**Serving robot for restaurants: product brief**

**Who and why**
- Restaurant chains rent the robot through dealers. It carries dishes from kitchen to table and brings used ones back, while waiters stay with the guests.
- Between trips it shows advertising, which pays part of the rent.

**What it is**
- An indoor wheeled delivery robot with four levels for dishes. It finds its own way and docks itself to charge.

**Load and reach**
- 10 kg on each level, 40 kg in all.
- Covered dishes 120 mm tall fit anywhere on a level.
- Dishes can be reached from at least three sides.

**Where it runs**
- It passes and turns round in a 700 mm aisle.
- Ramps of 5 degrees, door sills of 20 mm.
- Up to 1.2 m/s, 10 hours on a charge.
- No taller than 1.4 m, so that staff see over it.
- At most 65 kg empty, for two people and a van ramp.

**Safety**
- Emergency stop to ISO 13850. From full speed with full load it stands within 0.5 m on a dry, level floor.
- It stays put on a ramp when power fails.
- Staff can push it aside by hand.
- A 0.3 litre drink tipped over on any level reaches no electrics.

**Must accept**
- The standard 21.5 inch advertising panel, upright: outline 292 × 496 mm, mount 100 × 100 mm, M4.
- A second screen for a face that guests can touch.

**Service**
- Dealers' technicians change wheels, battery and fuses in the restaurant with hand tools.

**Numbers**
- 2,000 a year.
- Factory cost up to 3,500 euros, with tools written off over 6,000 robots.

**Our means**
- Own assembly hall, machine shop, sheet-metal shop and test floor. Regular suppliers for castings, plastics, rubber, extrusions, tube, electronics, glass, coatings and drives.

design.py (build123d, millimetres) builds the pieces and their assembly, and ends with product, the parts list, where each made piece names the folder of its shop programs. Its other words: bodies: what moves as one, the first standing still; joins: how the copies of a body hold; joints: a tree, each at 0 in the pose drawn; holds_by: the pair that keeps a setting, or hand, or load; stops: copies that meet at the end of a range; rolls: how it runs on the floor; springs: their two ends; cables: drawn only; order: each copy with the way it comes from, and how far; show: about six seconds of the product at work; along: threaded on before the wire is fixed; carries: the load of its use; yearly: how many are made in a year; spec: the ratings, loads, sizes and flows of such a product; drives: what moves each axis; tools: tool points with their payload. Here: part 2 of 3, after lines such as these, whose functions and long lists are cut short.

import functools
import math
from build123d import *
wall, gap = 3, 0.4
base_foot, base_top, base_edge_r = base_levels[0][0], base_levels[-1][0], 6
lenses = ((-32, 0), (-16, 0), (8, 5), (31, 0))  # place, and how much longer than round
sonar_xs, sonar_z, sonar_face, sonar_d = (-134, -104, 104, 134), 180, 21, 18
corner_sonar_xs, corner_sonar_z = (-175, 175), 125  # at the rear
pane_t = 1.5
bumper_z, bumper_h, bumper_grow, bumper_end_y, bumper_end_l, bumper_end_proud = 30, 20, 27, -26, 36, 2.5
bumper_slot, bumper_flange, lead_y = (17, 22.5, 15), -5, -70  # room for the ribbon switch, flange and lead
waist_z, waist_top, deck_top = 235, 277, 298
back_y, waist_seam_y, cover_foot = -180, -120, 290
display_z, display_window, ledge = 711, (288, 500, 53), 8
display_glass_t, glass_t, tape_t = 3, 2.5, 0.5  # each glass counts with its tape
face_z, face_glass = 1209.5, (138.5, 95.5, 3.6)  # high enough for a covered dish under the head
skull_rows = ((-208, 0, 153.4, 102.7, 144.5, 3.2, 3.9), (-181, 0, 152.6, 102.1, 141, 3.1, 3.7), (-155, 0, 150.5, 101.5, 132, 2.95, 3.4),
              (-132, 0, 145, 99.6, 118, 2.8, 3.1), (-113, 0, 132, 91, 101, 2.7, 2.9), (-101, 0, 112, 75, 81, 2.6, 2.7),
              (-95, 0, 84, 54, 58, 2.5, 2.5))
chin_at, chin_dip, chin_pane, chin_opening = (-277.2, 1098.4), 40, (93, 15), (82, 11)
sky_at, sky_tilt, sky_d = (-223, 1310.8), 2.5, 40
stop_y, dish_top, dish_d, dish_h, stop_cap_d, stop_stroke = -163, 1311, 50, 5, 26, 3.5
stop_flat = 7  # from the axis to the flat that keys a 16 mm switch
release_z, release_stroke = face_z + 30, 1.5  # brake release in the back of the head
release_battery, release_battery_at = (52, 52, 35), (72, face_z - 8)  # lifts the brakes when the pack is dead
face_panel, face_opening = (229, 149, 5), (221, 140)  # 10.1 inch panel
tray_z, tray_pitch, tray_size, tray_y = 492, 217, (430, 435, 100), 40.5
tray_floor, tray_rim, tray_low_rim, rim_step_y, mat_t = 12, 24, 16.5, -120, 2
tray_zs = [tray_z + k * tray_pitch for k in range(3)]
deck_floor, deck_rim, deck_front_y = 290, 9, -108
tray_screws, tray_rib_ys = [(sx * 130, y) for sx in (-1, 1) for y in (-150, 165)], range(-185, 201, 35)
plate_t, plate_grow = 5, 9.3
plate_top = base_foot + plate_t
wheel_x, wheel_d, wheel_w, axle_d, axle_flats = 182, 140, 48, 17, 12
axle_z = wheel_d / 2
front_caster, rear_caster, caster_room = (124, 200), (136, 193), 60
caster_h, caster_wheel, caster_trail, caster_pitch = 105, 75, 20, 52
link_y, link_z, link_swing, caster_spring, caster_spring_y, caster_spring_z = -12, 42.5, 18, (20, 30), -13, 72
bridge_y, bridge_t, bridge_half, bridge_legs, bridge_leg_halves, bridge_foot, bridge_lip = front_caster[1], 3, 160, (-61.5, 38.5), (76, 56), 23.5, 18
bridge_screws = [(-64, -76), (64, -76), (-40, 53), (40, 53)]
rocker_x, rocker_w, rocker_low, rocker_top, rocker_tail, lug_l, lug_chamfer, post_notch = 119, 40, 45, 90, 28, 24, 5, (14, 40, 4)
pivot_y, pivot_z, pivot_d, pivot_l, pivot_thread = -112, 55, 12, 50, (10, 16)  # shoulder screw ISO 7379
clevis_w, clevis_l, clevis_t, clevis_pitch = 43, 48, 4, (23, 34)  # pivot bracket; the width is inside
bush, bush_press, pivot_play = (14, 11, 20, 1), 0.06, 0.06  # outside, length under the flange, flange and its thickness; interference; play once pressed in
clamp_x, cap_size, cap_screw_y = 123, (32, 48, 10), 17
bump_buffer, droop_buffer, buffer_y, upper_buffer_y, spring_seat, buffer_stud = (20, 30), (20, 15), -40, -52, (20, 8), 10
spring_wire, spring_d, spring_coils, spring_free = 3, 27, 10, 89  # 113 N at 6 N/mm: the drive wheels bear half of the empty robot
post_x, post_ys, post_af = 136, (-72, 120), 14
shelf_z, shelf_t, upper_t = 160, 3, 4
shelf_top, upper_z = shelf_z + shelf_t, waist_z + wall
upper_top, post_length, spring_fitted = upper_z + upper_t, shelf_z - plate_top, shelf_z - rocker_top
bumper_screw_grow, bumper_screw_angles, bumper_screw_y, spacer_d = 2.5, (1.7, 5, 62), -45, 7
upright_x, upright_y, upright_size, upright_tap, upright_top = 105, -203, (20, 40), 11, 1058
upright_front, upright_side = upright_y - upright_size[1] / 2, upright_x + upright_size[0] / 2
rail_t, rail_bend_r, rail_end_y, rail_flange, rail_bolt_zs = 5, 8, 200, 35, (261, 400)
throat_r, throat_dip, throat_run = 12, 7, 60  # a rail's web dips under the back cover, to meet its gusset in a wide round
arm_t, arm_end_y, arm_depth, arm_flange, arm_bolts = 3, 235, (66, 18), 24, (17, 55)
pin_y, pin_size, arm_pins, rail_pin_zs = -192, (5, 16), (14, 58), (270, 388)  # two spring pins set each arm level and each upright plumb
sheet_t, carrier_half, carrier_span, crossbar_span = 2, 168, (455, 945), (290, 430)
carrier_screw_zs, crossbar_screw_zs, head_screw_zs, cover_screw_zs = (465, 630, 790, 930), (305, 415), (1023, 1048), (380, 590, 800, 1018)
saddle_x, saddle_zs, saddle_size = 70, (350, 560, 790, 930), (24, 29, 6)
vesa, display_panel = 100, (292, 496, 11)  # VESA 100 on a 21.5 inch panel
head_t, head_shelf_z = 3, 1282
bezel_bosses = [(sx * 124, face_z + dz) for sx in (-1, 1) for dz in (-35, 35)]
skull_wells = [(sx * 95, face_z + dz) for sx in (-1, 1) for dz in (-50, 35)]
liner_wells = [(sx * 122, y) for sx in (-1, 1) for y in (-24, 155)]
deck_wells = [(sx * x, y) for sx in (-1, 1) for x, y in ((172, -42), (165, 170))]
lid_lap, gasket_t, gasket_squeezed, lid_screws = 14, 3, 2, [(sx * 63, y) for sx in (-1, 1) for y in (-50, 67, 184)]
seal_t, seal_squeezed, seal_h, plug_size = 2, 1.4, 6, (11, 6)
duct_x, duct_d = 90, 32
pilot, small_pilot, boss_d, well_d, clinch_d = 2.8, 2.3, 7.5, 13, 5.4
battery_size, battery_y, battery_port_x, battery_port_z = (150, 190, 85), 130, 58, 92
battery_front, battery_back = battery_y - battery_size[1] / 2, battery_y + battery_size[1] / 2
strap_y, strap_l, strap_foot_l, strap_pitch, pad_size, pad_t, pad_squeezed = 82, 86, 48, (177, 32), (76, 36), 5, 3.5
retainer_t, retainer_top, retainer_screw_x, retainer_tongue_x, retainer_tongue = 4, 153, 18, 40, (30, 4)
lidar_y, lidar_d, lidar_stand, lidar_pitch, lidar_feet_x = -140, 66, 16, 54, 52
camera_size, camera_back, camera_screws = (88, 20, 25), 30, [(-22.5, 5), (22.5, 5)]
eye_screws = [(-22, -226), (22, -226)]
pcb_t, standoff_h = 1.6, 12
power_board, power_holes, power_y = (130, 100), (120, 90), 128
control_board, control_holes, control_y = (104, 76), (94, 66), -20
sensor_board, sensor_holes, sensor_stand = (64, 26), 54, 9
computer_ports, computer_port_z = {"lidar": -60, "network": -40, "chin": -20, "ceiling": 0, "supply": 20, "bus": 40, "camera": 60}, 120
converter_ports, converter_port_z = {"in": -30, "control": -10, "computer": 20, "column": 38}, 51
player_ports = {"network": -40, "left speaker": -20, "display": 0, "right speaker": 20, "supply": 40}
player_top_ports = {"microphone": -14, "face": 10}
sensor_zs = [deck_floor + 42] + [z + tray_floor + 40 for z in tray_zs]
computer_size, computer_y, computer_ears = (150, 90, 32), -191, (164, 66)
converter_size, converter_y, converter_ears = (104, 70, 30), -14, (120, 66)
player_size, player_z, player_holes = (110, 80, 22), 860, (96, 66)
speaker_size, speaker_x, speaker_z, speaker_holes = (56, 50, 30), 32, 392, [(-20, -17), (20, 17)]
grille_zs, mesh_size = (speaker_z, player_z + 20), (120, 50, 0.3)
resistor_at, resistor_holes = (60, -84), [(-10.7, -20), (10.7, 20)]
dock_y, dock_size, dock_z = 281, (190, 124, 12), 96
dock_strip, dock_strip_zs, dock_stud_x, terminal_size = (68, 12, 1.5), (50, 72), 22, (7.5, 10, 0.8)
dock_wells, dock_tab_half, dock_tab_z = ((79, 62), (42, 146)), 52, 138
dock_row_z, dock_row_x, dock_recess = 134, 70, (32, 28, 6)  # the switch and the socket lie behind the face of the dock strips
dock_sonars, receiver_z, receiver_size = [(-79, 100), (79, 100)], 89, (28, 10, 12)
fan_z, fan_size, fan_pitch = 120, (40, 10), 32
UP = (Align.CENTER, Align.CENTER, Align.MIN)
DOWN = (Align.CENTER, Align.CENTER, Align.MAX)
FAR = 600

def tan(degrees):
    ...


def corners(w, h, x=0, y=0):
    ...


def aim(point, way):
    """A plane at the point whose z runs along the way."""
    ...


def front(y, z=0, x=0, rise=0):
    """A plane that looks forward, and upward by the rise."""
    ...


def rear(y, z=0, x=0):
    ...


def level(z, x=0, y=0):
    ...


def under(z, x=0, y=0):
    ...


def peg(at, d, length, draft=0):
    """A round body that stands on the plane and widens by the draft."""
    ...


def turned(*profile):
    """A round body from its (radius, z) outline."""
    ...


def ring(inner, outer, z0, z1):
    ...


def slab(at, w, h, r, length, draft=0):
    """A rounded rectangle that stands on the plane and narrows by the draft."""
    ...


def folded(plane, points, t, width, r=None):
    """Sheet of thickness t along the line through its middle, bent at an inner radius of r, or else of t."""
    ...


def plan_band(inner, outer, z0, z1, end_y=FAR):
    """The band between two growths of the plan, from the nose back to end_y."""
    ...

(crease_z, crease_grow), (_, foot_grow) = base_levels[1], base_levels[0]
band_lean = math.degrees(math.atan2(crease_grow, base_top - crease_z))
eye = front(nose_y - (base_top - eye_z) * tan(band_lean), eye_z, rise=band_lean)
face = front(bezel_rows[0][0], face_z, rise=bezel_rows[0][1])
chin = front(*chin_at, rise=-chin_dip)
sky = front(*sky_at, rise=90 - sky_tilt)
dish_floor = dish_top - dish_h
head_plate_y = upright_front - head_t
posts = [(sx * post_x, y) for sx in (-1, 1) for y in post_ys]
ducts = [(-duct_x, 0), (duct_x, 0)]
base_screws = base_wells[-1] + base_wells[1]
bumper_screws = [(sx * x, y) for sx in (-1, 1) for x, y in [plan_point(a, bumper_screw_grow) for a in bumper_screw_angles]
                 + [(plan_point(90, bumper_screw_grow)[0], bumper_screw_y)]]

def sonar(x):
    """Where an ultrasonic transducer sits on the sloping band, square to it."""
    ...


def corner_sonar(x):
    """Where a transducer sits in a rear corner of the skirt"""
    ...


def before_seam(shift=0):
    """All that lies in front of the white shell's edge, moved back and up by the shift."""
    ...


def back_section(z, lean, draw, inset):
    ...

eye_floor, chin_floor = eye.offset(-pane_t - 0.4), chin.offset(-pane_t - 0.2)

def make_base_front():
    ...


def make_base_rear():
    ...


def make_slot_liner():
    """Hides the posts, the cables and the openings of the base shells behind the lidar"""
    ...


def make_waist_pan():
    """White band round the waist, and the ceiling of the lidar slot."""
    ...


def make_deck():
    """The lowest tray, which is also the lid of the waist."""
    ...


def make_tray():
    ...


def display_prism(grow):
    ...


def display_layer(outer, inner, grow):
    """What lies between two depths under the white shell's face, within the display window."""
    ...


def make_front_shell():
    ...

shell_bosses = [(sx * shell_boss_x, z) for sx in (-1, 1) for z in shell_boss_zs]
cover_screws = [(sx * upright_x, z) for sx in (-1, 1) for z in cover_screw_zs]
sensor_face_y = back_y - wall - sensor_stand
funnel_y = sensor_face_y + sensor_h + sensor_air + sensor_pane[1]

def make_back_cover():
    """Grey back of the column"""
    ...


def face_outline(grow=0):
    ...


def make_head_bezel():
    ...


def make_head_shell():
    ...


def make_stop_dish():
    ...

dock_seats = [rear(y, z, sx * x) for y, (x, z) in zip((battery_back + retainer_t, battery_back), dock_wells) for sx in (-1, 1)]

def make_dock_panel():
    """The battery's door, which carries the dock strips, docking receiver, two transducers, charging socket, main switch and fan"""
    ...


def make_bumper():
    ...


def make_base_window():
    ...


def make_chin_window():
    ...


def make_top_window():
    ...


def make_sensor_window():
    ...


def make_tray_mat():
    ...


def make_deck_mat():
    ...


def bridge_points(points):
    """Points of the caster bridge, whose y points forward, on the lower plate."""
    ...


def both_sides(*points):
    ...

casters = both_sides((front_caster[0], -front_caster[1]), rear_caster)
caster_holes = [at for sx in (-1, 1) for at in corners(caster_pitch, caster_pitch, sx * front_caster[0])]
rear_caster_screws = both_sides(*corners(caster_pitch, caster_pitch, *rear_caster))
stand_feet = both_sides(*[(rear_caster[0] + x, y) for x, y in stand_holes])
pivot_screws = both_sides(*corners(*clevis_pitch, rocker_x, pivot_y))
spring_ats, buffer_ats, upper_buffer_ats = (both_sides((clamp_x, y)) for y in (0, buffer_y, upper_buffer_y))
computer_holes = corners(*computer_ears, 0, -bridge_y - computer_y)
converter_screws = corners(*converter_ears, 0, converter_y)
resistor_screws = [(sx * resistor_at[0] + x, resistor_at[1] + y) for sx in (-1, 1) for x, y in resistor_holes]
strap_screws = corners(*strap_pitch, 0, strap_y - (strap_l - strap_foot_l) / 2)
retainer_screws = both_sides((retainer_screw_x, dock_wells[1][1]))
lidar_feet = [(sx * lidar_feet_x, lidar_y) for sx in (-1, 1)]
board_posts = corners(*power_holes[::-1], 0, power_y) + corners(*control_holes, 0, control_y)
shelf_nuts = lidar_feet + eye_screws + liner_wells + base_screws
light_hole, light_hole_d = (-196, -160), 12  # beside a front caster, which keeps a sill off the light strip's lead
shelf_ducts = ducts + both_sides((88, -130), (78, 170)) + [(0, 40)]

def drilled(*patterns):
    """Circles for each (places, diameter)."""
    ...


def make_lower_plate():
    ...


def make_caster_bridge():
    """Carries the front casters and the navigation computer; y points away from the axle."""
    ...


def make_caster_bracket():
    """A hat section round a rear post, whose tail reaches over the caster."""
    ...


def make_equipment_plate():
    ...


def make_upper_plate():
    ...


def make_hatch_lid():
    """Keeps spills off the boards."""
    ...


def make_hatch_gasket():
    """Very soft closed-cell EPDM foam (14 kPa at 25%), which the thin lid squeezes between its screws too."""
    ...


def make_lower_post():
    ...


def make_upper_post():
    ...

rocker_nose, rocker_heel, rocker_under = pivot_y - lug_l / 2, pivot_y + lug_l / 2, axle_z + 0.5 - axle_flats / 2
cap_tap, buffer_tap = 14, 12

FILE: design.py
def rocker(side):
    """A solid arm with the pivot in a lug under its nose; its tail sits on the upper flat of the motor's axle. Side is 1 for the right."""
    nose, heel, (depth, width, r), x = rocker_nose, rocker_heel, post_notch, side * clamp_x
    with BuildPart() as p:
        with BuildSketch(Plane.YZ.offset(side * rocker_x)) as s:
            Polygon((nose, rocker_low), (heel, rocker_low), (heel, rocker_under), (rocker_tail, rocker_under), (rocker_tail, rocker_top),
                    (nose, rocker_top), align=None)
            fillet(s.vertices().group_by(Axis.Y)[1].sort_by(Axis.X)[0], r)
            chamfer(s.vertices().group_by(Axis.Y)[0], lug_chamfer)
            with Locations((pivot_y, pivot_z)):
                Circle(bush[0] / 2, mode=Mode.SUBTRACT)
            with Locations((0, axle_z)):
                Rectangle(axle_d + 0.2, axle_flats, mode=Mode.SUBTRACT)
        extrude(amount=rocker_w / 2, both=True)
        chamfer(p.edges().filter_by(lambda edge: edge.is_closed), 0.5)
        # A front post passes beside it
        add(slab(level(rocker_low, side * (rocker_x + rocker_w / 2), post_ys[0]), 2 * depth, width, r, rocker_top), mode=Mode.SUBTRACT)
        for at, length in [(level(rocker_under, x, sy * cap_screw_y), cap_tap) for sy in (-1, 1)] + [(under(rocker_top, x, buffer_y), buffer_tap)]:
            add([peg(at, 6, length), peg(at.offset(length), 5, 3)], mode=Mode.SUBTRACT)
        add(peg(under(rocker_top, x), 6, rocker_top - axle_z), mode=Mode.SUBTRACT)  # for the spring seat
    return p.part


def make_left_rocker():
    return rocker(-1)


def make_right_rocker():
    return rocker(1)


def make_pivot_bracket():
    """A clevis; the shoulder screw comes in from +x."""
    half, height = (clevis_w + clevis_t) / 2, pivot_z - plate_top
    flank = [(half, height + 14), (half, clevis_t / 2)]
    with BuildPart() as p:
        add(folded(Plane.XZ, flank + [(-x, z) for x, z in flank[::-1]], clevis_t, clevis_l))
        fillet(p.edges().filter_by(Axis.X).group_by(Axis.Z)[-1], 6)
        extrude(drilled((corners(*clevis_pitch), 6.6)), amount=clevis_t, mode=Mode.SUBTRACT)
        for way, d in ((1, pivot_d), (-1, pivot_thread[0] + 0.1)):
            add(peg(aim((0, 0, height), (way, 0, 0)), d, clevis_w), mode=Mode.SUBTRACT)
    return p.part


def make_axle_cap():
    with BuildPart() as p:
        Box(*cap_size, align=DOWN)
        with Locations((0, -cap_screw_y), (0, cap_screw_y)):
            Hole(3.3)
    return p.part


def make_suspension_spring():
    with BuildPart() as p:
        Cylinder(spring_d / 2, spring_fitted, align=UP)
        Cylinder(spring_d / 2 - spring_wire, spring_fitted, align=UP, mode=Mode.SUBTRACT)
    return p.part


def make_battery_retainer():
    """Stands in two slots of the lower plate behind the battery, and presses it against its pad."""
    (well_x, well_z), x, w, tip = dock_wells[0], retainer_tongue_x, retainer_tongue[0], plate_top - retainer_tongue[1]
    half = [(x - w / 2, plate_top), (x - w / 2, tip), (x + w / 2, tip), (x + w / 2, plate_top), (well_x + 6, plate_top),
            (well_x + 6, well_z + 10), (retainer_screw_x + 10, well_z + 10), (retainer_screw_x + 10, retainer_top)]
    with BuildPart() as p:
        with BuildSketch() as outline:
            Polygon(*half, *[(-x, z) for x, z in half[::-1]], align=None)
            fillet(outline.vertices().filter_by(lambda v: v.Y > well_z), 4)
            add(drilled((both_sides(dock_wells[0]), 4), (retainer_screws, 4.8)), mode=Mode.SUBTRACT)
        extrude(amount=retainer_t)
    return p.part


def top_hat(half, height, reach, width, t=sheet_t):
    """A strap with two feet: half its inner width, its inner height, and how far the feet reach."""
    side = [(reach, t / 2), (half + t / 2, t / 2), (half + t / 2, height + t / 2)]
    return folded(Plane.XZ, side + [(-x, z) for x, z in side[::-1]], t, width)


strap_h, pad_y, pad_z = battery_size[2] + 0.6, battery_front - pad_squeezed, plate_top + 58


def make_battery_strap():
    """A tunnel that the battery slides into from the rear, with a tab that carries the pad."""
    half, top, tab = battery_size[0] / 2, strap_h + sheet_t / 2, pad_y - sheet_t / 2 - strap_y
    with BuildPart() as p:
        add(top_hat(half + 0.6, strap_h, half + 21, strap_l))
        add(folded(Plane.YZ, [(0, top), (tab, top), (tab, pad_z - plate_top - pad_size[1] / 2 - 2)], sheet_t, pad_size[0] + 4))
        with Locations((0, strap_foot_l)):  # the feet end ahead of the caster brackets
            Box(FAR, strap_l, 3 * sheet_t, align=UP, mode=Mode.SUBTRACT)
        extrude(drilled(([(x, y - strap_y) for x, y in strap_screws], 4.5)), amount=sheet_t, mode=Mode.SUBTRACT)
    return p.part


def make_battery_pad():
    return slab(Plane.XY, *pad_size, 2, pad_t)


def make_lidar_bracket():
    with BuildPart() as p:
        add(top_hat(lidar_pitch / 2 + 11, lidar_stand - sheet_t, lidar_feet_x + 8, lidar_pitch + 16))
        extrude(drilled((corners(lidar_pitch, lidar_pitch), 3.4), ([(x, 0) for x, _ in lidar_feet], 4.5)), amount=lidar_stand, mode=Mode.SUBTRACT)
    return p.part


def on_plane(plane, u, v, w=0):
    return plane.from_local_coords((u, v, w))


def tab_line(plane, t, v):
    """(y, z) in the middle of a tab that lies behind a camera."""
    at = on_plane(plane, 0, v, -camera_back - t / 2)
    return at.Y, at.Z


def camera_seats(plane, t):
    """Where the two screws of a camera bear on a tab of thickness t."""
    return [aim(on_plane(plane, u, v, -camera_back - t), tuple(-plane.z_dir)) for u, v in camera_screws]


def camera_holes(plane):
    return [peg(at, 3.4, 5) for at in camera_seats(plane, -1)]


def make_camera_bracket():
    tip, low = tab_line(eye, sheet_t, 12), shelf_top + sheet_t / 2
    with BuildPart() as p:
        add(folded(Plane.YZ, [(eye_screws[0][1] + 8, low), (tip[0] - (tip[1] - low) * tan(band_lean), low), tip], sheet_t, 62))
        add(camera_holes(eye) + [peg(level(shelf_top, x, y), 4.5, sheet_t) for x, y in eye_screws], mode=Mode.SUBTRACT)
    return p.part


def angle_bracket(side, t, way, flange, web, bolts, pins, holes, throat=None, bend_r=None):
    """A web beside an upright that runs up (way 1) or down (-1) from a flange at z = 0; side is 1 for the right."""
    with BuildPart() as p:
        add(folded(Plane.XZ, [(side * t / 2, way * 200), (side * t / 2, way * t / 2), (side * flange, way * t / 2)], t, FAR, bend_r))
        with BuildSketch(Plane.YZ) as outline:
            Polygon(*[(y, way * z) for y, z in web][::way], align=None)
            fillet(outline.vertices().filter_by(lambda v: abs(v.Y) > 3 * t and not (throat and math.dist((v.X, v.Y), throat) < 1)), 4)
            if throat:
                fillet(outline.vertices().sort_by_distance(throat)[0], throat_r)
            add(drilled(([(upright_y, way * z) for z in bolts], 6.6), ([(pin_y, way * z) for z in pins], pin_size[0])), mode=Mode.SUBTRACT)
        extrude(amount=FAR, both=True, mode=Mode.INTERSECT)
        add([peg(level(-t, side * (x - upright_side), y), d, 2 * t) for x, y, d in holes], mode=Mode.SUBTRACT)
    return p.part


def foot_rail(side):
    height, gusset, back = deck_floor - wall - upper_top, rail_bolt_zs[1] + 15 - upper_top, back_y - wall - 2
    throat = (back, height - throat_dip)
    web = [(upright_front, 0), (rail_end_y, 0), (rail_end_y, height), (back + throat_run, height), throat, (back, gusset), (upright_front, gusset)]
    bolts, pins = [z - upper_top for z in rail_bolt_zs], [z - upper_top for z in rail_pin_zs]
    return angle_bracket(side, rail_t, 1, rail_flange, web, bolts, pins, [(x, y, 9) for x, y in posts if x > 0], throat, rail_bend_r)


def make_left_rail():
    return foot_rail(-1)


def make_right_rail():
    return foot_rail(1)


def tray_arm(side):
    (root, tip), nose, start, notch = arm_depth, upright_front + 2, back_y + 8, 2 * arm_t + 1
    web = [(nose, notch), (start, notch), (start, 0), (arm_end_y, 0), (arm_end_y, tip), (start, root), (nose, root)]
    return angle_bracket(side, arm_t, -1, arm_flange, web, arm_bolts, arm_pins, [(x, tray_y + y, 3.9) for x, y in tray_screws if x > 0])


def make_left_arm():
    return tray_arm(-1)


def make_right_arm():
    return tray_arm(1)


upright_bolt_zs = list(rail_bolt_zs) + [z - drop for z in tray_zs for drop in arm_bolts]
upright_pin_zs = list(rail_pin_zs) + [z - drop for z in tray_zs for drop in arm_pins]
upright_front_zs = crossbar_screw_zs + carrier_screw_zs + head_screw_zs


def make_upright():
    w, d = upright_size
    with BuildPart() as p:
        Box(w, d, upright_top - upper_top, align=UP)
        add([peg(aim((-w / 2, 0, z - upper_top), (1, 0, 0)), 6.6, w) for z in upright_bolt_zs], mode=Mode.SUBTRACT)
        add([peg(aim((-w / 2, pin_y - upright_y, z - upper_top), (1, 0, 0)), pin_size[0], w) for z in upright_pin_zs], mode=Mode.SUBTRACT)
        for at in [rear(-d / 2, z - upper_top) for z in upright_front_zs] + [front(d / 2, z - upper_top) for z in cover_screw_zs]:
            add([peg(at, 5, upright_tap), peg(at.offset(upright_tap), 4.2, 3)], mode=Mode.SUBTRACT)
    return p.part


def on_uprights(zs):
    return [(sx * upright_x, z) for sx in (-1, 1) for z in zs]


speaker_screws = [(sx * speaker_x + dx, speaker_z + dz) for sx in (-1, 1) for dx, dz in speaker_holes]
player_screws = corners(*player_holes, 0, player_z)
vesa_screws = corners(vesa, vesa, 0, display_z)
display_plug_z = 590


def cross_sheet(span, *patterns):
    """A sheet across both uprights, which also carries the white shell; slots let the shell grow up and down from the display."""
    with BuildPart() as p:
        with BuildSketch():
            with Locations((0, sum(span) / 2)):
                RectangleRounded(2 * carrier_half, span[1] - span[0], 6)
            add(drilled(*patterns), mode=Mode.SUBTRACT)
            with Locations([(x, z) for x, z in shell_bosses if span[0] < z < span[1] and z != display_z]):
                SlotOverall(7.5, 4.5, rotation=90, mode=Mode.SUBTRACT)
        extrude(amount=sheet_t)
    return p.part


def make_display_carrier():
    return cross_sheet(carrier_span, (on_uprights(carrier_screw_zs), 5.5), (vesa_screws + [at for at in shell_bosses if at[1] == display_z], 4.5),
                       (player_screws, 3.4), ([(0, display_plug_z)], 70))


def make_crossbar():
    return cross_sheet(crossbar_span, (on_uprights(crossbar_screw_zs), 5.5), (speaker_screws, 3.4))


sky_screws = [(-12, sky_at[0] + 14), (12, sky_at[0] + 14)]


def make_head_bracket():
    y, foot, shelf = upright_front - head_t / 2, head_screw_zs[0] - 13, head_shelf_z - head_t / 2
    tip = tab_line(chin, head_t, 12)
    hinge = tip[1] - (y - tip[0]) / tan(chin_dip)
    half = [(120, foot), (120, upright_top), (84, upright_top), (84, 1100), (112, 1130), (133, 1165), (133, 1254), (30, 1270), (30, head_shelf_z)]
    with BuildPart() as p:
        add(folded(Plane.YZ, [(y, foot), (y, shelf), (sky_screws[0][1] + 9, shelf)], head_t, FAR))
        with BuildSketch(Plane.XZ):
            Polygon(*half, *[(-x, z) for x, z in half[::-1]], align=None)
            with Locations((0, hinge - 5)):
                RectangleRounded(76, 150, 3, align=(Align.CENTER, Align.MIN), mode=Mode.SUBTRACT)
            add(drilled((on_uprights(head_screw_zs), 5.5), (bezel_bosses, 4.5), (skull_wells, clinch_d)), mode=Mode.SUBTRACT)
        extrude(amount=FAR, both=True, mode=Mode.INTERSECT)
        # A tab from the window carries the chin camera
        add(folded(Plane.YZ, [(y, hinge - 10), (y, hinge), tip], head_t, 62))
        add(camera_holes(chin) + [peg(under(head_shelf_z, *at), 3.4, head_t) for at in sky_screws], mode=Mode.SUBTRACT)
    return p.part


carrier_t = 1.5


def make_bumper_carrier():
    """Clamps the bumper's flange; it ends under the shell, behind the ribbon switch, so that only rubber meets a foot."""
    with BuildPart() as p:
        add(plan_band(bumper_flange, foot_grow, 0, carrier_t, bumper_end_y - 8))
        extrude(drilled((bumper_screws, 4.5), (casters[::2], 2 * caster_room)), amount=carrier_t, mode=Mode.SUBTRACT)
    return p.part


def make_dock_strip():
    with BuildPart() as p:
        with BuildSketch():
            SlotOverall(*dock_strip[:2])
            add(drilled(([(-dock_stud_x, 0), (dock_stud_x, 0)], 4)), mode=Mode.SUBTRACT)
        extrude(amount=dock_strip[2])
    return p.part


def bare_board(size, holes, d=3.2):
    with BuildPart() as p:
        with BuildSketch():
            Rectangle(*size)
            add(drilled((holes, d)), mode=Mode.SUBTRACT)
        extrude(amount=pcb_t)
    return p.part


def make_power_board():
    return bare_board(power_board, corners(*power_holes))


def make_control_board():
    return bare_board(control_board, corners(*control_holes))


def make_tray_sensor_board():
    return bare_board(sensor_board, [(-sensor_holes / 2, 0), (sensor_holes / 2, 0)])


# ---------------------------------------------------------------- bought units

def case(size, holes=(), d=3, depth=8, r=3):
    """A housing that stands on z = 0, with tapped holes in its underside."""
    with BuildPart() as p:
        add(slab(Plane.XY, size[0], size[1], r, size[2]))
        if holes:
            add([peg(level(0, x, y), d, depth) for x, y in holes], mode=Mode.SUBTRACT)
    return p.part


def tapped(holes, d, depth):
    pitch = {3: 0.5, 4: 0.7}[d]
    return [{"male": False, "d": d, "pitch": pitch, "from": [x, y, 0], "to": [x, y, depth]} for x, y in holes]


# Servo hub motor; z runs outward from the middle of the tyre
stator_d, stator_stack, stator_teeth, magnet_count, drum_d = 96, (-12, 16), 27, 30, 118
hub_bearing_zs, axle_shoulder, axle_end, axle_bore_end = (-22, 10), clamp_x + cap_size[0] / 2 - wheel_x, clamp_x - cap_size[0] / 2 - wheel_x, -4
brake_d, brake_disc_t = 88, 3


def make_hub_axle():
    with BuildPart() as p:
        add(peg(level(axle_end), axle_d, hub_bearing_zs[1] + 9.5 - axle_end))
        with Locations([(0, sy * (axle_flats / 2 + 5), axle_end) for sy in (-1, 1)]):
            Box(axle_d, 10, axle_shoulder - axle_end, align=UP, mode=Mode.SUBTRACT)
        add(peg(level(axle_end), 7.5, axle_bore_end - axle_end), mode=Mode.SUBTRACT)
    return p.part


def make_hub_stator():
    low, high = stator_stack
    with BuildPart() as p:
        with BuildSketch(level(low)):
            Circle(stator_d / 2)
            Circle(24, mode=Mode.SUBTRACT)
            with PolarLocations(stator_d / 2 - 7, stator_teeth):
                Rectangle(16, 4, mode=Mode.SUBTRACT)
        extrude(amount=high - low)
        add([ring(axle_d, 22, low, hub_bearing_zs[1]), ring(22, 48, -3, 3)])
    return p.part


def make_hub_winding():
    low, high = stator_stack
    with BuildPart() as p:
        add([ring(68, 91, low - 3, low), ring(68, 91, high, high + 3)])
        with PolarLocations(stator_d / 2 - 8.25, stator_teeth):
            with Locations((0, 0, low)):
                Box(10.5, 3.6, high - low, align=UP)
    return p.part


def make_hub_driver():
    """The motor's own driver and magnetic encoder."""
    return ring(44, 88, stator_stack[0] - 4.6, stator_stack[0] - 3)


def make_hub_brake():
    """Coil, springs and armature of the motor's brake, which closes when it has no current."""
    return ring(axle_d, brake_d, axle_shoulder + 1, -wheel_w / 2 - brake_disc_t - 0.2)


def make_hub_brake_disc():
    return ring(30, brake_d - 6, -wheel_w / 2 - brake_disc_t, -wheel_w / 2)


def make_hub_magnets():
    low, high = stator_stack
    with BuildPart() as p:
        add(ring(stator_d + 1, stator_d + 12, low, high))
        with PolarLocations(stator_d / 2 + 1.5, magnet_count):
            with Locations((0, 0, low)):
                Box(4, 1, high - low, align=UP, mode=Mode.SUBTRACT)
    return p.part


def make_hub_drum():
    half, inside, seat = wheel_w / 2, stator_d / 2 + 6, hub_bearing_zs[1]
    return turned((0, half), (drum_d / 2, half), (drum_d / 2, 4 - half), (inside, 4 - half), (inside, half - 3.5), (20.5, half - 3.5),
                  (20.5, seat), (17.5, seat), (17.5, seat + 10), (14.5, seat + 10), (14.5, seat + 11), (0, seat + 11))


def make_hub_cover():
    half, seat = wheel_w / 2, hub_bearing_zs[0]
    with BuildPart() as p:
        add(turned((9, -half), (drum_d / 2, -half), (drum_d / 2, 4 - half), (20.5, 4 - half), (20.5, seat + 9), (17.5, seat + 9),
                   (17.5, seat), (14.5, seat), (14.5, seat - 0.5), (9, seat - 0.5)))
        with Locations((0, 0, -half)):
            with PolarLocations(drum_d / 2 - 3, 6):
                Cylinder(2.5, 1.6, align=DOWN)
    return p.part


def make_hub_tyre():
    with BuildPart() as p:
        add(ring(drum_d, wheel_d, -wheel_w / 2, wheel_w / 2))
        fillet(p.edges().filter_by(GeomType.CIRCLE).group_by(SortBy.RADIUS)[-1], 7)
        add([ring(wheel_d - 4, wheel_d + 2, z - 1, z + 1) for z in (-8, 8)], mode=Mode.SUBTRACT)
    return p.part


def make_hub_inner_ring():
    return ring(axle_d, 25.9, 0, 10)  # bearing 6003


def make_hub_outer_ring():
    return ring(26, 35, 0, 10)


# Sprung swivel caster; the origin is on the floor under the swivel
def make_caster_plate():
    with BuildPart() as p:
        with BuildSketch(level(caster_h - 2.5)):
            RectangleRounded(caster_pitch + 14, caster_pitch + 14, 5)
            add(drilled((corners(caster_pitch, caster_pitch), 5.5)), mode=Mode.SUBTRACT)
        extrude(amount=2.5)
        add(turned((0, caster_h - 2.5), (21, caster_h - 2.5), (21, caster_h - 8), (5, caster_h - 8), (5, caster_h - 15), (13, caster_h - 15),
                   (13, caster_h - 18), (0, caster_h - 18)))
    return p.part


def make_caster_fork():
    crown, r, seat = caster_h - 14.9, caster_spring[0] / 2, caster_spring_y - caster_spring[1]
    with BuildPart() as p:
        add(ring(10.1, 46, crown, caster_h - 8))
        for x in (-18.2, 16.2):
            with BuildSketch(Plane.YZ.offset(x)):
                Polygon((-13, crown + 1), (-26, caster_spring_z + r), (seat - 2, caster_spring_z + r), (seat - 2, caster_spring_z - r),
                        (link_y - 5, link_z - 6), (link_y + 7, link_z - 3), (13, crown + 1), align=None)
                with Locations((link_y, link_z)):
                    Circle(8)
                    Circle(4.05, mode=Mode.SUBTRACT)
            extrude(amount=2)
        add(slab(front(seat, caster_spring_z), 34, 2 * r, 0, 2))
    return p.part


def make_caster_link():
    """A bell crank between the wheel and the spring; its two stops are left out"""
    axle, r, seat = caster_wheel / 2, caster_spring[0] / 2, caster_spring_y
    with BuildPart() as p:
        for x in (-16, 14):
            with BuildSketch(Plane.YZ.offset(x)):
                Polygon((seat, caster_spring_z + r), (seat, link_z - 7), (caster_trail, axle - 7), (caster_trail + 6, axle + 4),
                        (seat + 6, caster_spring_z + r), align=None)
                with Locations((link_y, link_z), (caster_trail, axle)):
                    Circle(8)
            extrude(amount=2)
        add([slab(rear(seat, caster_spring_z), 30, 2 * r, 0, 2), peg(aim((-16, caster_trail, axle), (1, 0, 0)), 8, 32)])
        add([peg(aim((sx * 15, link_y, link_z), (sx, 0, 0)), 8, 4) for sx in (-1, 1)])
    return p.part


def make_caster_spring():
    return peg(Plane.XY, *caster_spring)  # as fitted, 4 shorter than free


def make_caster_wheel():
    with BuildPart() as p:
        add([ring(8.1, caster_wheel, -12, 12), ring(8.1, 24, -13.8, 13.8)])
        fillet(p.edges().filter_by(GeomType.CIRCLE).group_by(SortBy.RADIUS)[-1], 6)
    return p.part


def make_pivot_bush():
    """As delivered: pressing it in closes its bore by the interference"""
    d, length, flange, t = bush
    r, bore = (d + bush_press) / 2, (pivot_d + bush_press) / 2
    return turned((bore, t), (flange / 2, t), (flange / 2, 0), (r, 0), (r, 0.5 - length), (r - 0.3, -length), (bore, -length))


def make_pivot_bolt():
    """Shoulder screw; z = 0 is the shoulder that the nut draws against the inner cheek of the pivot bracket"""
    r, (d, length) = (pivot_d - pivot_play) / 2, pivot_thread
    with BuildPart() as p:
        add(turned((0, -length), (d / 2 - 1, -length), (d / 2, 1 - length), (d / 2, 0), (r, 0), (r, pivot_l), (9, pivot_l), (9, pivot_l + 9), (0, pivot_l + 9)))
        with BuildSketch(level(pivot_l + 9)):
            RegularPolygon(3, 6, major_radius=False)
        extrude(amount=-5, mode=Mode.SUBTRACT)
    return p.part


def make_buffer(size):
    with BuildPart() as p:
        Cylinder(size[0] / 2, size[1], align=UP)
        add(peg(under(0), 6, buffer_stud))
    return p.part


def make_spring_pin():
    d, length = pin_size  # as driven in
    r = d / 2 + 0.02
    return turned((r - 1, 0), (r, 0), (r, 1 - length), (r - 0.4, -length), (r - 1, -length))


def make_deck_seal():
    """Foam strip round the foot of the back cover, which the deck squeezes"""
    with BuildPart() as p:
        extrude(back_section(deck_top - seal_h, 0, -seal_t, -seal_t), amount=seal_h, dir=(0, 0, 1))
        extrude(back_section(deck_top - seal_h, 0, 0, 0), amount=seal_h, dir=(0, 0, 1), mode=Mode.SUBTRACT)
        add(before_seam(gap), mode=Mode.SUBTRACT)
    return p.part


def make_edge_seal(side):
    """Foam strip on the edge of the white shell, under the deck"""
    with BuildPart() as p:
        add(plan_band(-3.6, -0.6, waist_top, deck_top - 1, waist_seam_y))
        split(bisect_by=aim((0, 0, 0), (side, 0, 0)))
        add(before_seam(seal_t), mode=Mode.INTERSECT)
        add(before_seam(), mode=Mode.SUBTRACT)
    return p.part


def make_deck_plug():
    r, h = plug_size[0] / 2, plug_size[1]  # shuts a screw well of the deck or a driver hole under it
    return turned((0, -2), (r - 2, -2), (r - 2, 0), (r, 0), (r - 0.1, 1 - h), (r - 0.7, -h), (0, -h))


def make_grille_mesh():
    return slab(Plane.XY, *mesh_size[:2], 3, mesh_size[2])


def make_grommet(d, t):
    """Rubber grommet for a hole of diameter d in a sheet of thickness t"""
    bore, r = d / 2 - 3, d / 2
    return turned((bore, -3), (r - 1, -3), (r + 0.8, 0), (r, 0), (r, t), (r + 3, t), (r + 3, t + 2), (bore, t + 2))


def make_battery():
    with BuildPart() as p:
        Box(*battery_size, align=UP)
        fillet(p.edges(), 4)
        add([port(rear(battery_size[1] / 2, battery_port_z - plate_top, x), size) for x, size in ((-battery_port_x, (18, 10)), (battery_port_x, (9, 9)))])
    return p.part


def port(at, size=(9, 9)):
    """The keyed collar of a socket"""
    w, h = size
    with BuildPart() as p:
        with BuildSketch(at):
            RectangleRounded(w, h, 1)
            Rectangle(w - 2, h - 2, mode=Mode.SUBTRACT)
            with Locations((w / 2 - 1.5, h / 2 - 1.5)):
                Rectangle(1.2, 1.2)
        extrude(amount=4)
    return p.part


# Collars round USB type A and RJ45 plugs
port_sizes = {**dict.fromkeys(("lidar", "chin", "ceiling", "camera"), (14.5, 7.1)), "network": (14, 13)}


def eared_case(size, holes, t, d, ports, port_z, way):
    """A finned housing on a foot plate with screw holes, and with sockets that look that way along y"""
    w, depth, h = size
    with BuildPart() as p:
        with BuildSketch():
            RectangleRounded(holes[0] + 10, max(depth, holes[1] + 10), 3)
            add(drilled((corners(*holes), d)), mode=Mode.SUBTRACT)
        extrude(amount=t)
        Box(w, depth, h, align=UP)
        with Locations((0, 0, h)):
            with GridLocations(10, 0, int(w / 10) - 1, 1):
                Box(6, depth, 6, align=DOWN, mode=Mode.SUBTRACT)
        add([port(aim((x, way * depth / 2, port_z), (0, way, 0)), port_sizes.get(name, (9, 9))) for name, x in ports.items()])
    return p.part


def make_converter():
    return eared_case(converter_size, converter_ears, 1.5, 3.4, converter_ports, converter_port_z - plate_top, -1)


def make_navigation_computer():
    return eared_case(computer_size, computer_ears, 2, 4.5, computer_ports, computer_port_z - caster_h - bridge_t, 1)


def make_screen_computer():
    _, h, depth = player_size
    with BuildPart() as p:
        add(case(player_size, corners(*player_holes)))
        add([port(rear(h / 2, depth / 2, x)) for x in player_ports.values()])
        add([port(front(-h / 2, depth / 2, x)) for x in player_top_ports.values()])
    return p.part


def make_brake_resistor():
    with BuildPart() as p:
        with BuildSketch():
            Rectangle(29, 49)
            add(drilled((resistor_holes, 3.4)), mode=Mode.SUBTRACT)
        extrude(amount=2.5)
        Box(14, 49, 16, align=UP)
        add(peg(front(33, 9), 3, 66))
    return p.part


def make_lidar():
    with BuildPart() as p:
        add(case((lidar_d + 4, lidar_d + 4, 19), corners(lidar_pitch, lidar_pitch), r=8))
        Cylinder(lidar_d / 2, waist_z - 5 - shelf_top - lidar_stand, align=UP)
        fillet(p.edges().group_by(Axis.Z)[-1], 4)
    return p.part


def make_depth_camera():
    with BuildPart() as p:
        add(case((camera_size[0], camera_size[1], camera_size[2] - 1), camera_screws, r=99))
        add([peg(level(camera_size[2] - 1, x), 9 + more / 2, 1) for x, more in lenses])
    return p.part


def make_ceiling_camera():
    with BuildPart() as p:
        add(case((36, 40, 15), [(x, y - sky_at[0]) for x, y in sky_screws]))
        Cylinder(7, 23, align=UP)
    return p.part


def make_ultrasonic_sensor():
    r, rim, barb = sonar_d / 2 - 0.05, sonar_face / 2, -wall - 0.7
    return turned((0, 1.2), (rim - 0.6, 1.2), (rim, 0.6), (rim, 0), (r, 0), (r, barb), (r + 0.6, barb), (r, barb - 3), (r, -16), (0, -16))


display_box, display_depth = (190, 210), 21

def make_display_panel():
    with BuildPart() as p:
        add(case((*display_box, display_depth), corners(vesa, vesa), 4, 10))
        add(slab(level(display_depth - display_panel[2]), *display_panel[:2], 1, display_panel[2]))
    return p.part


def make_display_glass():
    return display_layer(0, display_glass_t - tape_t, -0.8)


def make_display_tape():
    with BuildPart() as p:
        add(display_layer(display_glass_t - tape_t, display_glass_t, -1))
        add(display_prism(-ledge), mode=Mode.SUBTRACT)
    return p.part


def make_face_panel():
    return case(face_panel, r=1)


def make_face_glass():
    with BuildPart() as p:
        extrude(face_outline(-0.5), amount=glass_t - tape_t, dir=(0, 0, 1))
    return p.part


def make_face_tape():
    with BuildPart() as p:
        extrude(face_outline(-1), amount=tape_t, dir=(0, 0, 1))
        extrude(face_outline(-7), amount=tape_t, dir=(0, 0, 1), mode=Mode.SUBTRACT)
    return p.part


def make_stop_switch():
    with BuildPart() as p:
        add(turned((0, -30), (7.8, -30), (7.8, -14), (8, -14), (8, 0), (10, 0), (10, 2), (4.05, 2), (4.05, -12), (5.5, -12),
                   (5.5, -14 - stop_stroke), (0, -14 - stop_stroke)))
        with Locations((0, stop_flat + 1, 0)):
            Box(16, 2, 30, align=DOWN, mode=Mode.SUBTRACT)
    return p.part


def make_stop_button():
    r, z = stop_cap_d / 2, 2 + stop_stroke
    return turned((0, -14), (5.4, -14), (5.4, -12), (4, -12), (4, z), (r, z), (r, z + 5.5), (r - 1.2, z + 6.8), (r - 4, z + 7.3), (0, z + 7.5))


def make_release_switch():
    return turned((0, -26), (7, -26), (7, -14), (8, -14), (8, 0), (9.5, 0), (9, 1.5), (6.05, 1.5), (6.05, -3), (6.6, -3),
                  (6.6, -5 - release_stroke), (0, -5 - release_stroke))


def make_release_button():
    return turned((0, -5), (6.5, -5), (6.5, -3), (6, -3), (6, 1.5), (0, 1.5))  # flush, so that a dish can't press it


def make_release_battery():
    return case(release_battery)


def make_docking_receiver():
    """Two eyes either side of a baffle, which steer the tail along the dock's infrared beams"""
    w, h, depth = receiver_size
    with BuildPart() as p:
        Box(w, h, depth, align=DOWN)
        add(slab(Plane.XY, w + 3, h + 3, 2, 1))
        add([peg(under(1, sx * 6), 7, 3) for sx in (-1, 1)], mode=Mode.SUBTRACT)
        with BuildSketch(Plane.XZ):
            Polygon((w / 2, -wall - 0.1), (w / 2, -9), (w / 2 + 0.6, -wall - 0.1), align=None)
            mirror(about=Plane.YZ)
        extrude(amount=3, both=True)
    return p.part


def make_charging_socket():
    return turned((0, -20), (6, -20), (6, -13), (8, -13), (8, 0), (9.5, 0), (9.5, 2), (6.2, 2), (6.2, -8), (0, -8))


def make_main_switch():
    with BuildPart() as p:
        Box(19, 12.7, 11, align=DOWN)
        Box(7.8, 4.8, 17, align=DOWN)
        Box(21, 15, 2, align=UP)
        with BuildSketch(Plane.XZ):
            Polygon((-8.3, 2), (8.3, 2), (8.3, 5), (-8.3, 3), align=None)
        extrude(amount=5, both=True)
        # A sprung barb at each end catches behind the panel
        with BuildSketch(Plane.XZ):
            Polygon((9.5, -wall - 0.1), (9.5, -9), (10.1, -wall - 0.1), align=None)
            mirror(about=Plane.YZ)
        extrude(amount=3, both=True)
    return p.part


def make_fan():
    side, t = fan_size
    with BuildPart() as p:
        with BuildSketch():
            RectangleRounded(side, side, 3)
            add(drilled((corners(fan_pitch, fan_pitch), 3.4), ([(0, 0)], side - 3)), mode=Mode.SUBTRACT)
            Circle(9)
            with PolarLocations(side / 4 + 3, 7):
                Rectangle(12, 2)
        extrude(amount=t)
    return p.part


def make_speaker():
    with BuildPart() as p:
        add(case(speaker_size, [(x, -z) for x, z in speaker_holes]))
        add(peg(level(speaker_size[2] - 6), 16, 6, 65), mode=Mode.SUBTRACT)
    return p.part


def make_antenna():
    return slab(Plane.XY, 16, 60, 2, 1)


def make_microphone():
    return peg(Plane.XY, 14, 5)


def make_bumper_switch():
    return plan_band(bumper_slot[0], bumper_slot[1] - 1, bumper_z + 0.5, bumper_z + bumper_slot[2] - 0.5, lead_y - 8)


light_grow, light_end_y, light_t = (7, 13), -140, 2.2


def make_light_strip():
    return plan_band(*light_grow, bumper_z - carrier_t - light_t, bumper_z - carrier_t, light_end_y)


def make_bumper_spacer():
    return ring(4.5, spacer_d, 0, base_foot - bumper_z)


def make_ring_terminal():
    reach, length, t = terminal_size
    with BuildPart() as p:
        with BuildSketch():
            Circle(4)
            Rectangle(reach, 4, align=(Align.MIN, Align.CENTER))
            Circle(2.15, mode=Mode.SUBTRACT)
        extrude(amount=t)
        add(peg(level(0, reach), 4.4, length))
    return p.part


def make_wire_saddle():
    w, h, t = saddle_size  # its latch is left out
    with BuildPart() as p:
        with BuildSketch(Plane.XZ):
            with Locations((0, h / 2)):
                RectangleRounded(w, h, 3)
                RectangleRounded(w - 3, h - 3, 1.5, mode=Mode.SUBTRACT)
        extrude(amount=t / 2, both=True)
        Box(w, w, 1.5, align=UP)
    return p.part


def headed(d, length, head, height, key, top):
    with BuildPart() as p:
        add(turned((0, -length), (0.4 * d, -length), (d / 2, 0.1 * d - length), (d / 2, 0), (head / 2, 0), (head / 2, 0.35 * height),
                   (0.44 * head if top < 0.8 else head / 2, 0.65 * height), (top * head / 2, height), (0, height)))
        with BuildSketch(level(height)):
            RegularPolygon(key / 2, 6, major_radius=False)
        extrude(amount=-0.6 * height, mode=Mode.SUBTRACT)
    return p.part


@functools.cache
def standard(name):
    """A standard part by its name, such as ISO7380 M4x10."""
    kind, size = name.split()
    d, length = ([float(v) for v in size.lstrip("M").split("x")] + [0])[:2]
    if kind == "ISO7380":
        head, key = {3: (5.7, 2), 4: (7.6, 2.5), 5: (9.5, 3), 6: (10.5, 4), 8: (14, 5)}[d]
        return headed(d, length, head, 0.55 * d, key, 0.55)
    if kind == "ISO4762":
        return headed(d, length, 1.5 * d + 1, d, d - 1, 0.9)
    if kind == "TAPPING":
        with BuildPart() as p:
            add(turned((0, -length), (0.1 * d, -length), (d / 2, 0.8 * d - length), (d / 2, 0), (0.95 * d, 0), (0.95 * d, 0.48 * d),
                       (0.64 * d, 0.83 * d), (0, 0.83 * d)))
            with Locations((0, 0, 0.83 * d)):
                for turn in (0, 90):
                    Box(d, 0.2 * d, 0.45 * d, rotation=(0, 0, turn), align=DOWN, mode=Mode.SUBTRACT)
        return p.part
    if kind in ("ISO4032", "ISO4035", "ISO7040"):
        flats, height = {4: (7, 3.2), 6: (10, 5.2), 10: (16, 8.4), 16: (24, 8)}[d]
        with BuildPart() as p:
            with BuildSketch():
                RegularPolygon(flats / 2, 6, major_radius=False)
                Circle(d / 2, mode=Mode.SUBTRACT)
            extrude(amount=height)
            if kind == "ISO7040":
                add(ring(d, flats - 0.8, height, height + 0.3 * d))
        return p.part
    if kind == "CLINCH":
        shank, body, height = {3: (4.2, 6.3, 1.5), 4: (clinch_d, 7.9, 2), 5: (6.4, 8.7, 2), 6: (8.7, 11, 4)}[d]
        return turned((d / 2, -0.9), (shank / 2, -0.9), (shank / 2, 0), (body / 2, 0), (body / 2, height), (d / 2, height))
    return ring(d, 4.2, 0, length) if kind == "STANDOFF" else peg(Plane.XY, d, length)


# ---------------------------------------------------------------- places

sides = [Rot(0, 0, 180), Location()]  # left and right as seen from the front
hubs = [side * aim((wheel_x, 0, axle_z), (1, 0, 0)).location for side in sides]
sonars = [sonar(x) for x in sonar_xs] + [corner_sonar(x) for x in corner_sonar_xs] + [rear(dock_y, z, x) for x, z in dock_sonars]
release_at, receiver_at = rear(skull_rows[-1][0], release_z), rear(dock_y, receiver_z)
bridge_top, lid_z = caster_h + bridge_t, upper_top + gasket_squeezed
sensor_y, recess_y = sensor_face_y - pcb_t, dock_y - dock_recess[2]
fan_y = dock_y - wall - 7 - fan_size[1]
dock_studs = [(sx * dock_stud_x, z) for z in dock_strip_zs for sx in (-1, 1)]
power_at = Pos(0, power_y, shelf_z + standoff_h) * Rot(0, 0, -90)
control_at = Pos(0, control_y, shelf_z + standoff_h)
sensor_ats = [rear(sensor_y, z).location for z in sensor_zs]
antennas = [(sx * 72, 810) for sx in (-1, 1)]
saddles = [(sx * saddle_x, z) for z in saddle_zs for sx in (-1, 1)]
terminal_y, terminal_studs = dock_y - wall - 3.2, dock_studs[::3]


def ups(z, points):
    return [level(z, x, y) for x, y in points]


def downs(z, points):
    return [under(z, x, y) for x, y in points]


def fronts(y, points):
    return [front(y, z, x) for x, z in points]


def rears(y, points):
    return [rear(y, z, x) for x, z in points]


def side_bolts(zs, x, way, y=upright_y):
    """Across the robot on both sides; way is 1 for what faces outward."""
    return [aim((sx * x, y, z), (sx * way, 0, 0)) for sx in (-1, 1) for z in zs]


def on_pivots(x, way):
    return side_bolts([pivot_z], rocker_x + x, way, pivot_y)


caster_screws = bridge_points(caster_holes) + rear_caster_screws
spring_pins = [aim((sx * (upright_side + (rail_t if z in rail_pin_zs else arm_t)), pin_y, z), (sx, 0, 0)) for sx in (-1, 1) for z in upright_pin_zs]

# Standard parts by what they hold: size and places. Screws that go into metal have a nylon locking patch
fasteners = {
    "Caster nut": ("CLINCH M5", ups(bridge_top, caster_screws)),
    "Caster screw": ("ISO7380 M5x10", downs(caster_h - 2.5, caster_screws)),
    "Bridge screw": ("ISO7380 M5x8", ups(plate_top + bridge_t, bridge_points(bridge_screws) + stand_feet)),
    "Board standoff": ("STANDOFF M3x12", ups(shelf_z, board_posts)),
    "Board screw": ("ISO7380 M3x8", ups(shelf_z + standoff_h + pcb_t, board_posts)),
    "Converter screw": ("ISO7380 M3x8", ups(plate_top + 1.5, converter_screws)),
    "Bridge nut": ("CLINCH M4", downs(caster_h, bridge_points(computer_holes))),
    "Post screw": ("ISO7380 M8x20", downs(base_foot, posts) + ups(upper_top + rail_t, posts)),
    "Pivot bracket screw": ("ISO7380 M6x10", ups(plate_top + clevis_t, pivot_screws)),
    "Pivot nut": ("ISO7040 M10", on_pivots(-clevis_w / 2 - clevis_t, -1)),
    "Cap screw": ("ISO4762 M6x20", downs(axle_z - axle_flats / 2 - cap_size[2], corners(2 * clamp_x, 2 * cap_screw_y))),
    "Seat nut": ("CLINCH M6", ups(shelf_top, spring_ats + upper_buffer_ats)),
    "Strap screw": ("ISO7380 M4x8", ups(plate_top + sheet_t, strap_screws)),
    "Retainer screw": ("ISO7380 M4x10", rears(battery_back + retainer_t, retainer_screws)),
    "Resistor screw": ("ISO7380 M3x8", ups(plate_top + 2.5, resistor_screws)),
    "Lid screw": ("ISO7380 M4x8", ups(lid_z + sheet_t, lid_screws)),
    "Lidar screw": ("ISO7380 M3x8", downs(shelf_top + lidar_stand - sheet_t, corners(lidar_pitch, lidar_pitch, 0, lidar_y))),
    "Camera screw": ("ISO7380 M3x8", camera_seats(eye, sheet_t) + camera_seats(chin, head_t) + downs(head_shelf_z - head_t, sky_screws)),
    "Equipment nut": ("CLINCH M4", downs(shelf_z, shelf_nuts)),
    "Equipment screw": ("ISO7380 M4x8", ups(shelf_top + sheet_t, lidar_feet + eye_screws) + ups(bridge_top + sheet_t, bridge_points(computer_holes))),
    "Base screw": ("ISO7380 M4x8", ups(shelf_top + wall, base_screws)),
    "Liner screw": ("ISO7380 M4x8", ups(shelf_top + wall, liner_wells)),
    "Dock stud": ("STUD M4x15", fronts(dock_y + dock_strip[2], dock_studs)),
    "Dock nut": ("ISO4032 M4", fronts(dock_y - wall, dock_studs)),
    "Terminal nut": ("ISO4032 M4", fronts(terminal_y - terminal_size[2], terminal_studs)),
    "Dock clinch nut": ("CLINCH M4", fronts(battery_back - shelf_t, retainer_screws + both_sides(dock_wells[1]))),
    "Dock screw": ("ISO7380 M4x8", [at.offset(wall) for at in dock_seats]),
    "Fan screw": ("TAPPING 2.9x16", fronts(fan_y, corners(fan_pitch, fan_pitch, 0, fan_z)[::3])),
    "Panel nut": ("ISO4035 M16x1", [front(recess_y - wall, dock_row_z, dock_row_x), under(dish_floor - wall, 0, stop_y),
                                    front(skull_rows[-1][0] - wall, release_z)]),
    "Bumper screw": ("ISO7380 M4x10", downs(bumper_z - carrier_t, bumper_screws)),
    "Rail bolt": ("ISO7380 M6x35", side_bolts(rail_bolt_zs, upright_side + rail_t, 1)),
    "Rail nut": ("ISO7040 M6", side_bolts(rail_bolt_zs, upright_side - upright_size[0], -1)),
    "Arm bolt": ("ISO7380 M6x35", side_bolts(upright_bolt_zs[2:], upright_side + arm_t, 1)),
    "Arm nut": ("ISO7040 M6", side_bolts(upright_bolt_zs[2:], upright_side - upright_size[0], -1)),
    "Carrier screw": ("ISO7380 M5x10", fronts(upright_front - sheet_t, on_uprights(carrier_screw_zs + crossbar_screw_zs))),
    "Computer screw": ("ISO7380 M3x8", fronts(upright_front - sheet_t, player_screws)),
    "Speaker screw": ("ISO7380 M3x8", fronts(upright_front - sheet_t, speaker_screws)),
    "Display screw": ("ISO7380 M4x10", rears(upright_front, vesa_screws)),
    "Shell screw": ("TAPPING 3.5x9.5", rears(upright_front, shell_bosses)),
    "Neck screw": ("ISO7380 M5x12", fronts(head_plate_y, on_uprights(head_screw_zs))),
    "Bezel screw": ("TAPPING 3.5x16", rears(upright_front, bezel_bosses)),
    "Head nut": ("CLINCH M4", fronts(head_plate_y, skull_wells)),
    "Head screw": ("ISO7380 M4x10", rears(upright_front + wall, skull_wells)),
    "Deck screw": ("TAPPING 3.5x16", ups(upper_top + wall, deck_wells)),
    "Sensor screw": ("TAPPING 2.9x9.5", fronts(sensor_y, [(sx * sensor_holes / 2, z) for z in sensor_zs for sx in (-1, 1)])),
    "Cover screw": ("ISO7380 M5x12", rears(back_y, cover_screws)),
    "Tray screw": ("TAPPING 2.9x9.5", [at for z in tray_zs for at in downs(z - arm_t, [(x, tray_y + y) for x, y in tray_screws])]),
}


def fitted(name):
    size, places = fasteners[name]
    return [at * standard(size) for at in places]


def placed(piece, places):
    return [at * piece for at in places]


if __name__ == "__main__":
    assembly = Compound(children=[
        Pos(0, 0, base_foot) * make_lower_plate(),  # Lower plate-1
        Pos(*light_hole, base_foot) * make_grommet(light_hole_d, plate_t),  # Small grommet-1
        Pos(0, -bridge_y, plate_top) * Rot(0, 0, 180) * make_caster_bridge(),  # Caster bridge-1
        *placed(make_caster_bracket(), ups(plate_top, both_sides((rear_caster[0], 0)))),  # Caster bracket
        *placed(make_caster_plate(), ups(0, casters)),  # Caster plate
        *placed(make_caster_fork(), ups(0, casters)),  # Caster fork
        *placed(make_caster_link(), ups(0, casters)),  # Caster link
        *placed(make_caster_spring(), [front(y + caster_spring_y, caster_spring_z, x) for x, y in casters]),  # Caster spring
        *placed(make_caster_wheel(), [aim((x, y + caster_trail, caster_wheel / 2), (1, 0, 0)) for x, y in casters]),  # Caster wheel
        *placed(make_pivot_bracket(), [Pos(0, pivot_y, plate_top) * side * Pos(rocker_x, 0) for side in sides]),  # Pivot bracket
        *placed(make_pivot_bush(), on_pivots(rocker_w / 2, 1) + on_pivots(-rocker_w / 2, -1)),  # Pivot bush
        *placed(make_pivot_bolt(), on_pivots(-clevis_w / 2, 1)),  # Pivot bolt
        Location() * make_left_rocker(),  # Left rocker-1
        Location() * make_right_rocker(),  # Right rocker-1
        *placed(make_axle_cap(), ups(axle_z - axle_flats / 2, spring_ats)),  # Axle cap
        *placed(make_buffer(bump_buffer), ups(rocker_top, buffer_ats) + downs(shelf_z, upper_buffer_ats)),  # Bump buffer
        *placed(make_buffer(droop_buffer), ups(plate_top, buffer_ats)),  # Droop buffer
        *placed(make_buffer(spring_seat), ups(rocker_top, spring_ats) + downs(shelf_z, spring_ats)),  # Spring seat
        *placed(make_suspension_spring(), ups(rocker_top, spring_ats)),  # Suspension spring
        *placed(make_hub_axle(), hubs),  # Hub axle
        *placed(make_hub_stator(), hubs),  # Hub stator
        *placed(make_hub_winding(), hubs),  # Hub winding
        *placed(make_hub_driver(), hubs),  # Hub driver and encoder
        *placed(make_hub_brake(), hubs),  # Hub brake
        *placed(make_hub_brake_disc(), hubs),  # Hub brake disc
        *placed(make_hub_magnets(), hubs),  # Hub rotor
        *placed(make_hub_drum(), hubs),  # Hub drum
        *placed(make_hub_cover(), hubs),  # Hub cover
        *placed(make_hub_tyre(), hubs),  # Tyre
        *placed(make_hub_inner_ring(), [at * Pos(0, 0, z) for at in hubs for z in hub_bearing_zs]),  # Hub bearing inner ring
        *placed(make_hub_outer_ring(), [at * Pos(0, 0, z) for at in hubs for z in hub_bearing_zs]),  # Hub bearing outer ring
        *placed(make_lower_post(), ups(plate_top, posts)),  # Lower post
        Pos(0, battery_y, plate_top) * make_battery(),  # Battery-1
        rear(pad_y, pad_z) * make_battery_pad(),  # Battery pad-1
        Pos(0, strap_y, plate_top) * make_battery_strap(),  # Battery strap-1
        front(battery_back + retainer_t) * make_battery_retainer(),  # Battery retainer-1
        power_at * make_power_board(),  # Power board-1
        Pos(0, converter_y, plate_top) * make_converter(),  # Converter-1
        *placed(make_brake_resistor(), [Pos(sx * resistor_at[0], resistor_at[1], plate_top) for sx in (-1, 1)]),  # Brake resistor
        Pos(0, 0, shelf_z) * make_equipment_plate(),  # Equipment plate-1
        *placed(make_grommet(duct_d, shelf_t), ups(shelf_z, shelf_ducts)),  # Lower grommet
        control_at * make_control_board(),  # Control board-1
        Pos(0, computer_y, bridge_top) * make_navigation_computer(),  # Navigation computer-1
        Pos(0, lidar_y, shelf_top) * make_lidar_bracket(),  # Lidar bracket-1
        Pos(0, lidar_y, shelf_top + lidar_stand) * make_lidar(),  # Lidar-1
        Location() * make_camera_bracket(),  # Camera bracket-1
        *placed(make_depth_camera(), [eye.offset(-camera_back), chin.offset(-camera_back)]),  # Depth camera
        *placed(make_upper_post(), ups(shelf_top, posts)),  # Upper post
        Location() * make_base_front(),  # Base front shell-1
        eye_floor * make_base_window(),  # Base window-1
        *placed(make_ultrasonic_sensor(), sonars),  # Ultrasonic sensor
        Location() * make_base_rear(),  # Base rear shell-1
        Location() * make_dock_panel(),  # Dock panel-1
        *placed(make_dock_strip(), [rear(dock_y, z) for z in dock_strip_zs]),  # Dock strip
        *placed(make_ring_terminal(), fronts(terminal_y, terminal_studs)),  # Ring terminal
        rear(recess_y, dock_row_z, -dock_row_x) * make_main_switch(),  # Main switch-1
        rear(recess_y, dock_row_z, dock_row_x) * make_charging_socket(),  # Charging socket-1
        receiver_at * make_docking_receiver(),  # Docking receiver-1
        rear(fan_y, fan_z) * make_fan(),  # Fan-1
        Location() * make_slot_liner(),  # Slot liner-1
        Location() * make_bumper(),  # Bumper-1
        Location() * make_bumper_switch(),  # Bumper switch-1
        *placed(make_bumper_spacer(), ups(bumper_z, bumper_screws)),  # Bumper spacer
        Pos(0, 0, bumper_z - carrier_t) * make_bumper_carrier(),  # Bumper carrier-1
        Location() * make_light_strip(),  # Light strip-1
        Location() * make_waist_pan(),  # Waist pan-1
        Pos(0, 0, upper_z) * make_upper_plate(),  # Upper plate-1
        *placed(make_grommet(duct_d, upper_t), ups(upper_z, ducts)),  # Upper grommet
        Pos(0, 0, upper_top) * make_hatch_gasket(),  # Hatch gasket-1
        Pos(0, 0, lid_z) * make_hatch_lid(),  # Hatch lid-1
        Pos(-upright_side, 0, upper_top) * make_left_rail(),  # Left rail-1
        Pos(upright_side, 0, upper_top) * make_right_rail(),  # Right rail-1
        *placed(make_upright(), [Pos(sx * upright_x, upright_y, upper_top) for sx in (-1, 1)]),  # Upright
        *placed(make_left_arm(), [Pos(-upright_side, 0, z) for z in tray_zs]),  # Left tray arm
        *placed(make_right_arm(), [Pos(upright_side, 0, z) for z in tray_zs]),  # Right tray arm
        *placed(make_spring_pin(), spring_pins),  # Spring pin
        front(upright_front) * make_crossbar(),  # Crossbar-1
        *placed(make_speaker(), [rear(upright_front, speaker_z, sx * speaker_x) for sx in (-1, 1)]),  # Speaker
        front(upright_front) * make_display_carrier(),  # Display carrier-1
        *placed(make_wire_saddle(), rears(upright_front, saddles)),  # Wire saddle
        rear(upright_front, player_z) * make_screen_computer(),  # Screen computer-1
        front(upright_front - sheet_t, display_z) * make_display_panel(),  # Display panel-1
        Location() * make_front_shell(),  # Front shell-1
        Location() * make_display_tape(),  # Display tape-1
        Location() * make_display_glass(),  # Display glass-1
        Location() * make_head_bracket(),  # Head bracket-1
        Pos(0, sky_at[0], head_shelf_z) * make_ceiling_camera(),  # Ceiling camera-1
        Location() * make_head_bezel(),  # Head bezel-1
        face.offset(-glass_t) * make_face_tape(),  # Face tape-1
        face.offset(tape_t - glass_t) * make_face_glass(),  # Face glass-1
        face.offset(-glass_t - wall - face_panel[2]) * make_face_panel(),  # Face panel-1
        chin_floor * make_chin_window(),  # Chin window-1
        sky.offset(-pane_t) * make_top_window(),  # Top window-1
        Location() * make_head_shell(),  # Head shell-1
        Location() * make_stop_dish(),  # Stop dish-1
        Pos(0, stop_y, dish_floor) * make_stop_switch(),  # Emergency stop switch-1
        Pos(0, stop_y, dish_floor) * make_stop_button(),  # Emergency stop button-1
        release_at * make_release_switch(),  # Brake release switch-1
        release_at * make_release_button(),  # Brake release button-1
        rear(upright_front, release_battery_at[1], release_battery_at[0]) * make_release_battery(),  # Release battery-1
        front(skull_rows[-1][0] - wall, face_z) * make_microphone(),  # Microphone-1
        Location() * make_deck(),  # Deck-1
        *placed(make_deck_plug(), ups(deck_floor, deck_wells) + ups(upper_top + 1, base_screws)),  # Deck plug
        Pos(0, 0, deck_floor) * make_deck_mat(),  # Deck mat-1
        Location() * make_back_cover(),  # Back cover-1
        Location() * make_deck_seal(),  # Deck seal-1
        Location() * make_edge_seal(-1),  # Left edge seal-1
        Location() * make_edge_seal(1),  # Right edge seal-1
        *placed(make_grille_mesh(), [front(back_y - wall, z) for z in grille_zs]),  # Grille mesh
        *placed(make_sensor_window(), [front(funnel_y, z) for z in sensor_zs]),  # Sensor window
        *placed(make_tray_sensor_board(), sensor_ats),  # Tray sensor board
        *placed(make_antenna(), fronts(back_y - wall, antennas)),  # Antenna
        *placed(make_tray(), [Pos(0, tray_y, z) for z in tray_zs]),  # Tray
        *placed(make_tray_mat(), [Pos(0, tray_y, z + tray_floor) for z in tray_zs]),  # Tray mat
        *fitted("Caster nut"),  # Caster nut
        *fitted("Caster screw"),  # Caster screw
        *fitted("Bridge screw"),  # Bridge screw
        *fitted("Board standoff"),  # Board standoff
        *fitted("Board screw"),  # Board screw
        *fitted("Bridge nut"),  # Bridge nut
        *fitted("Converter screw"),  # Converter screw
        *fitted("Pivot bracket screw"),  # Pivot bracket screw
        *fitted("Pivot nut"),  # Pivot nut
        *fitted("Post screw"),  # Post screw
        *fitted("Cap screw"),  # Cap screw
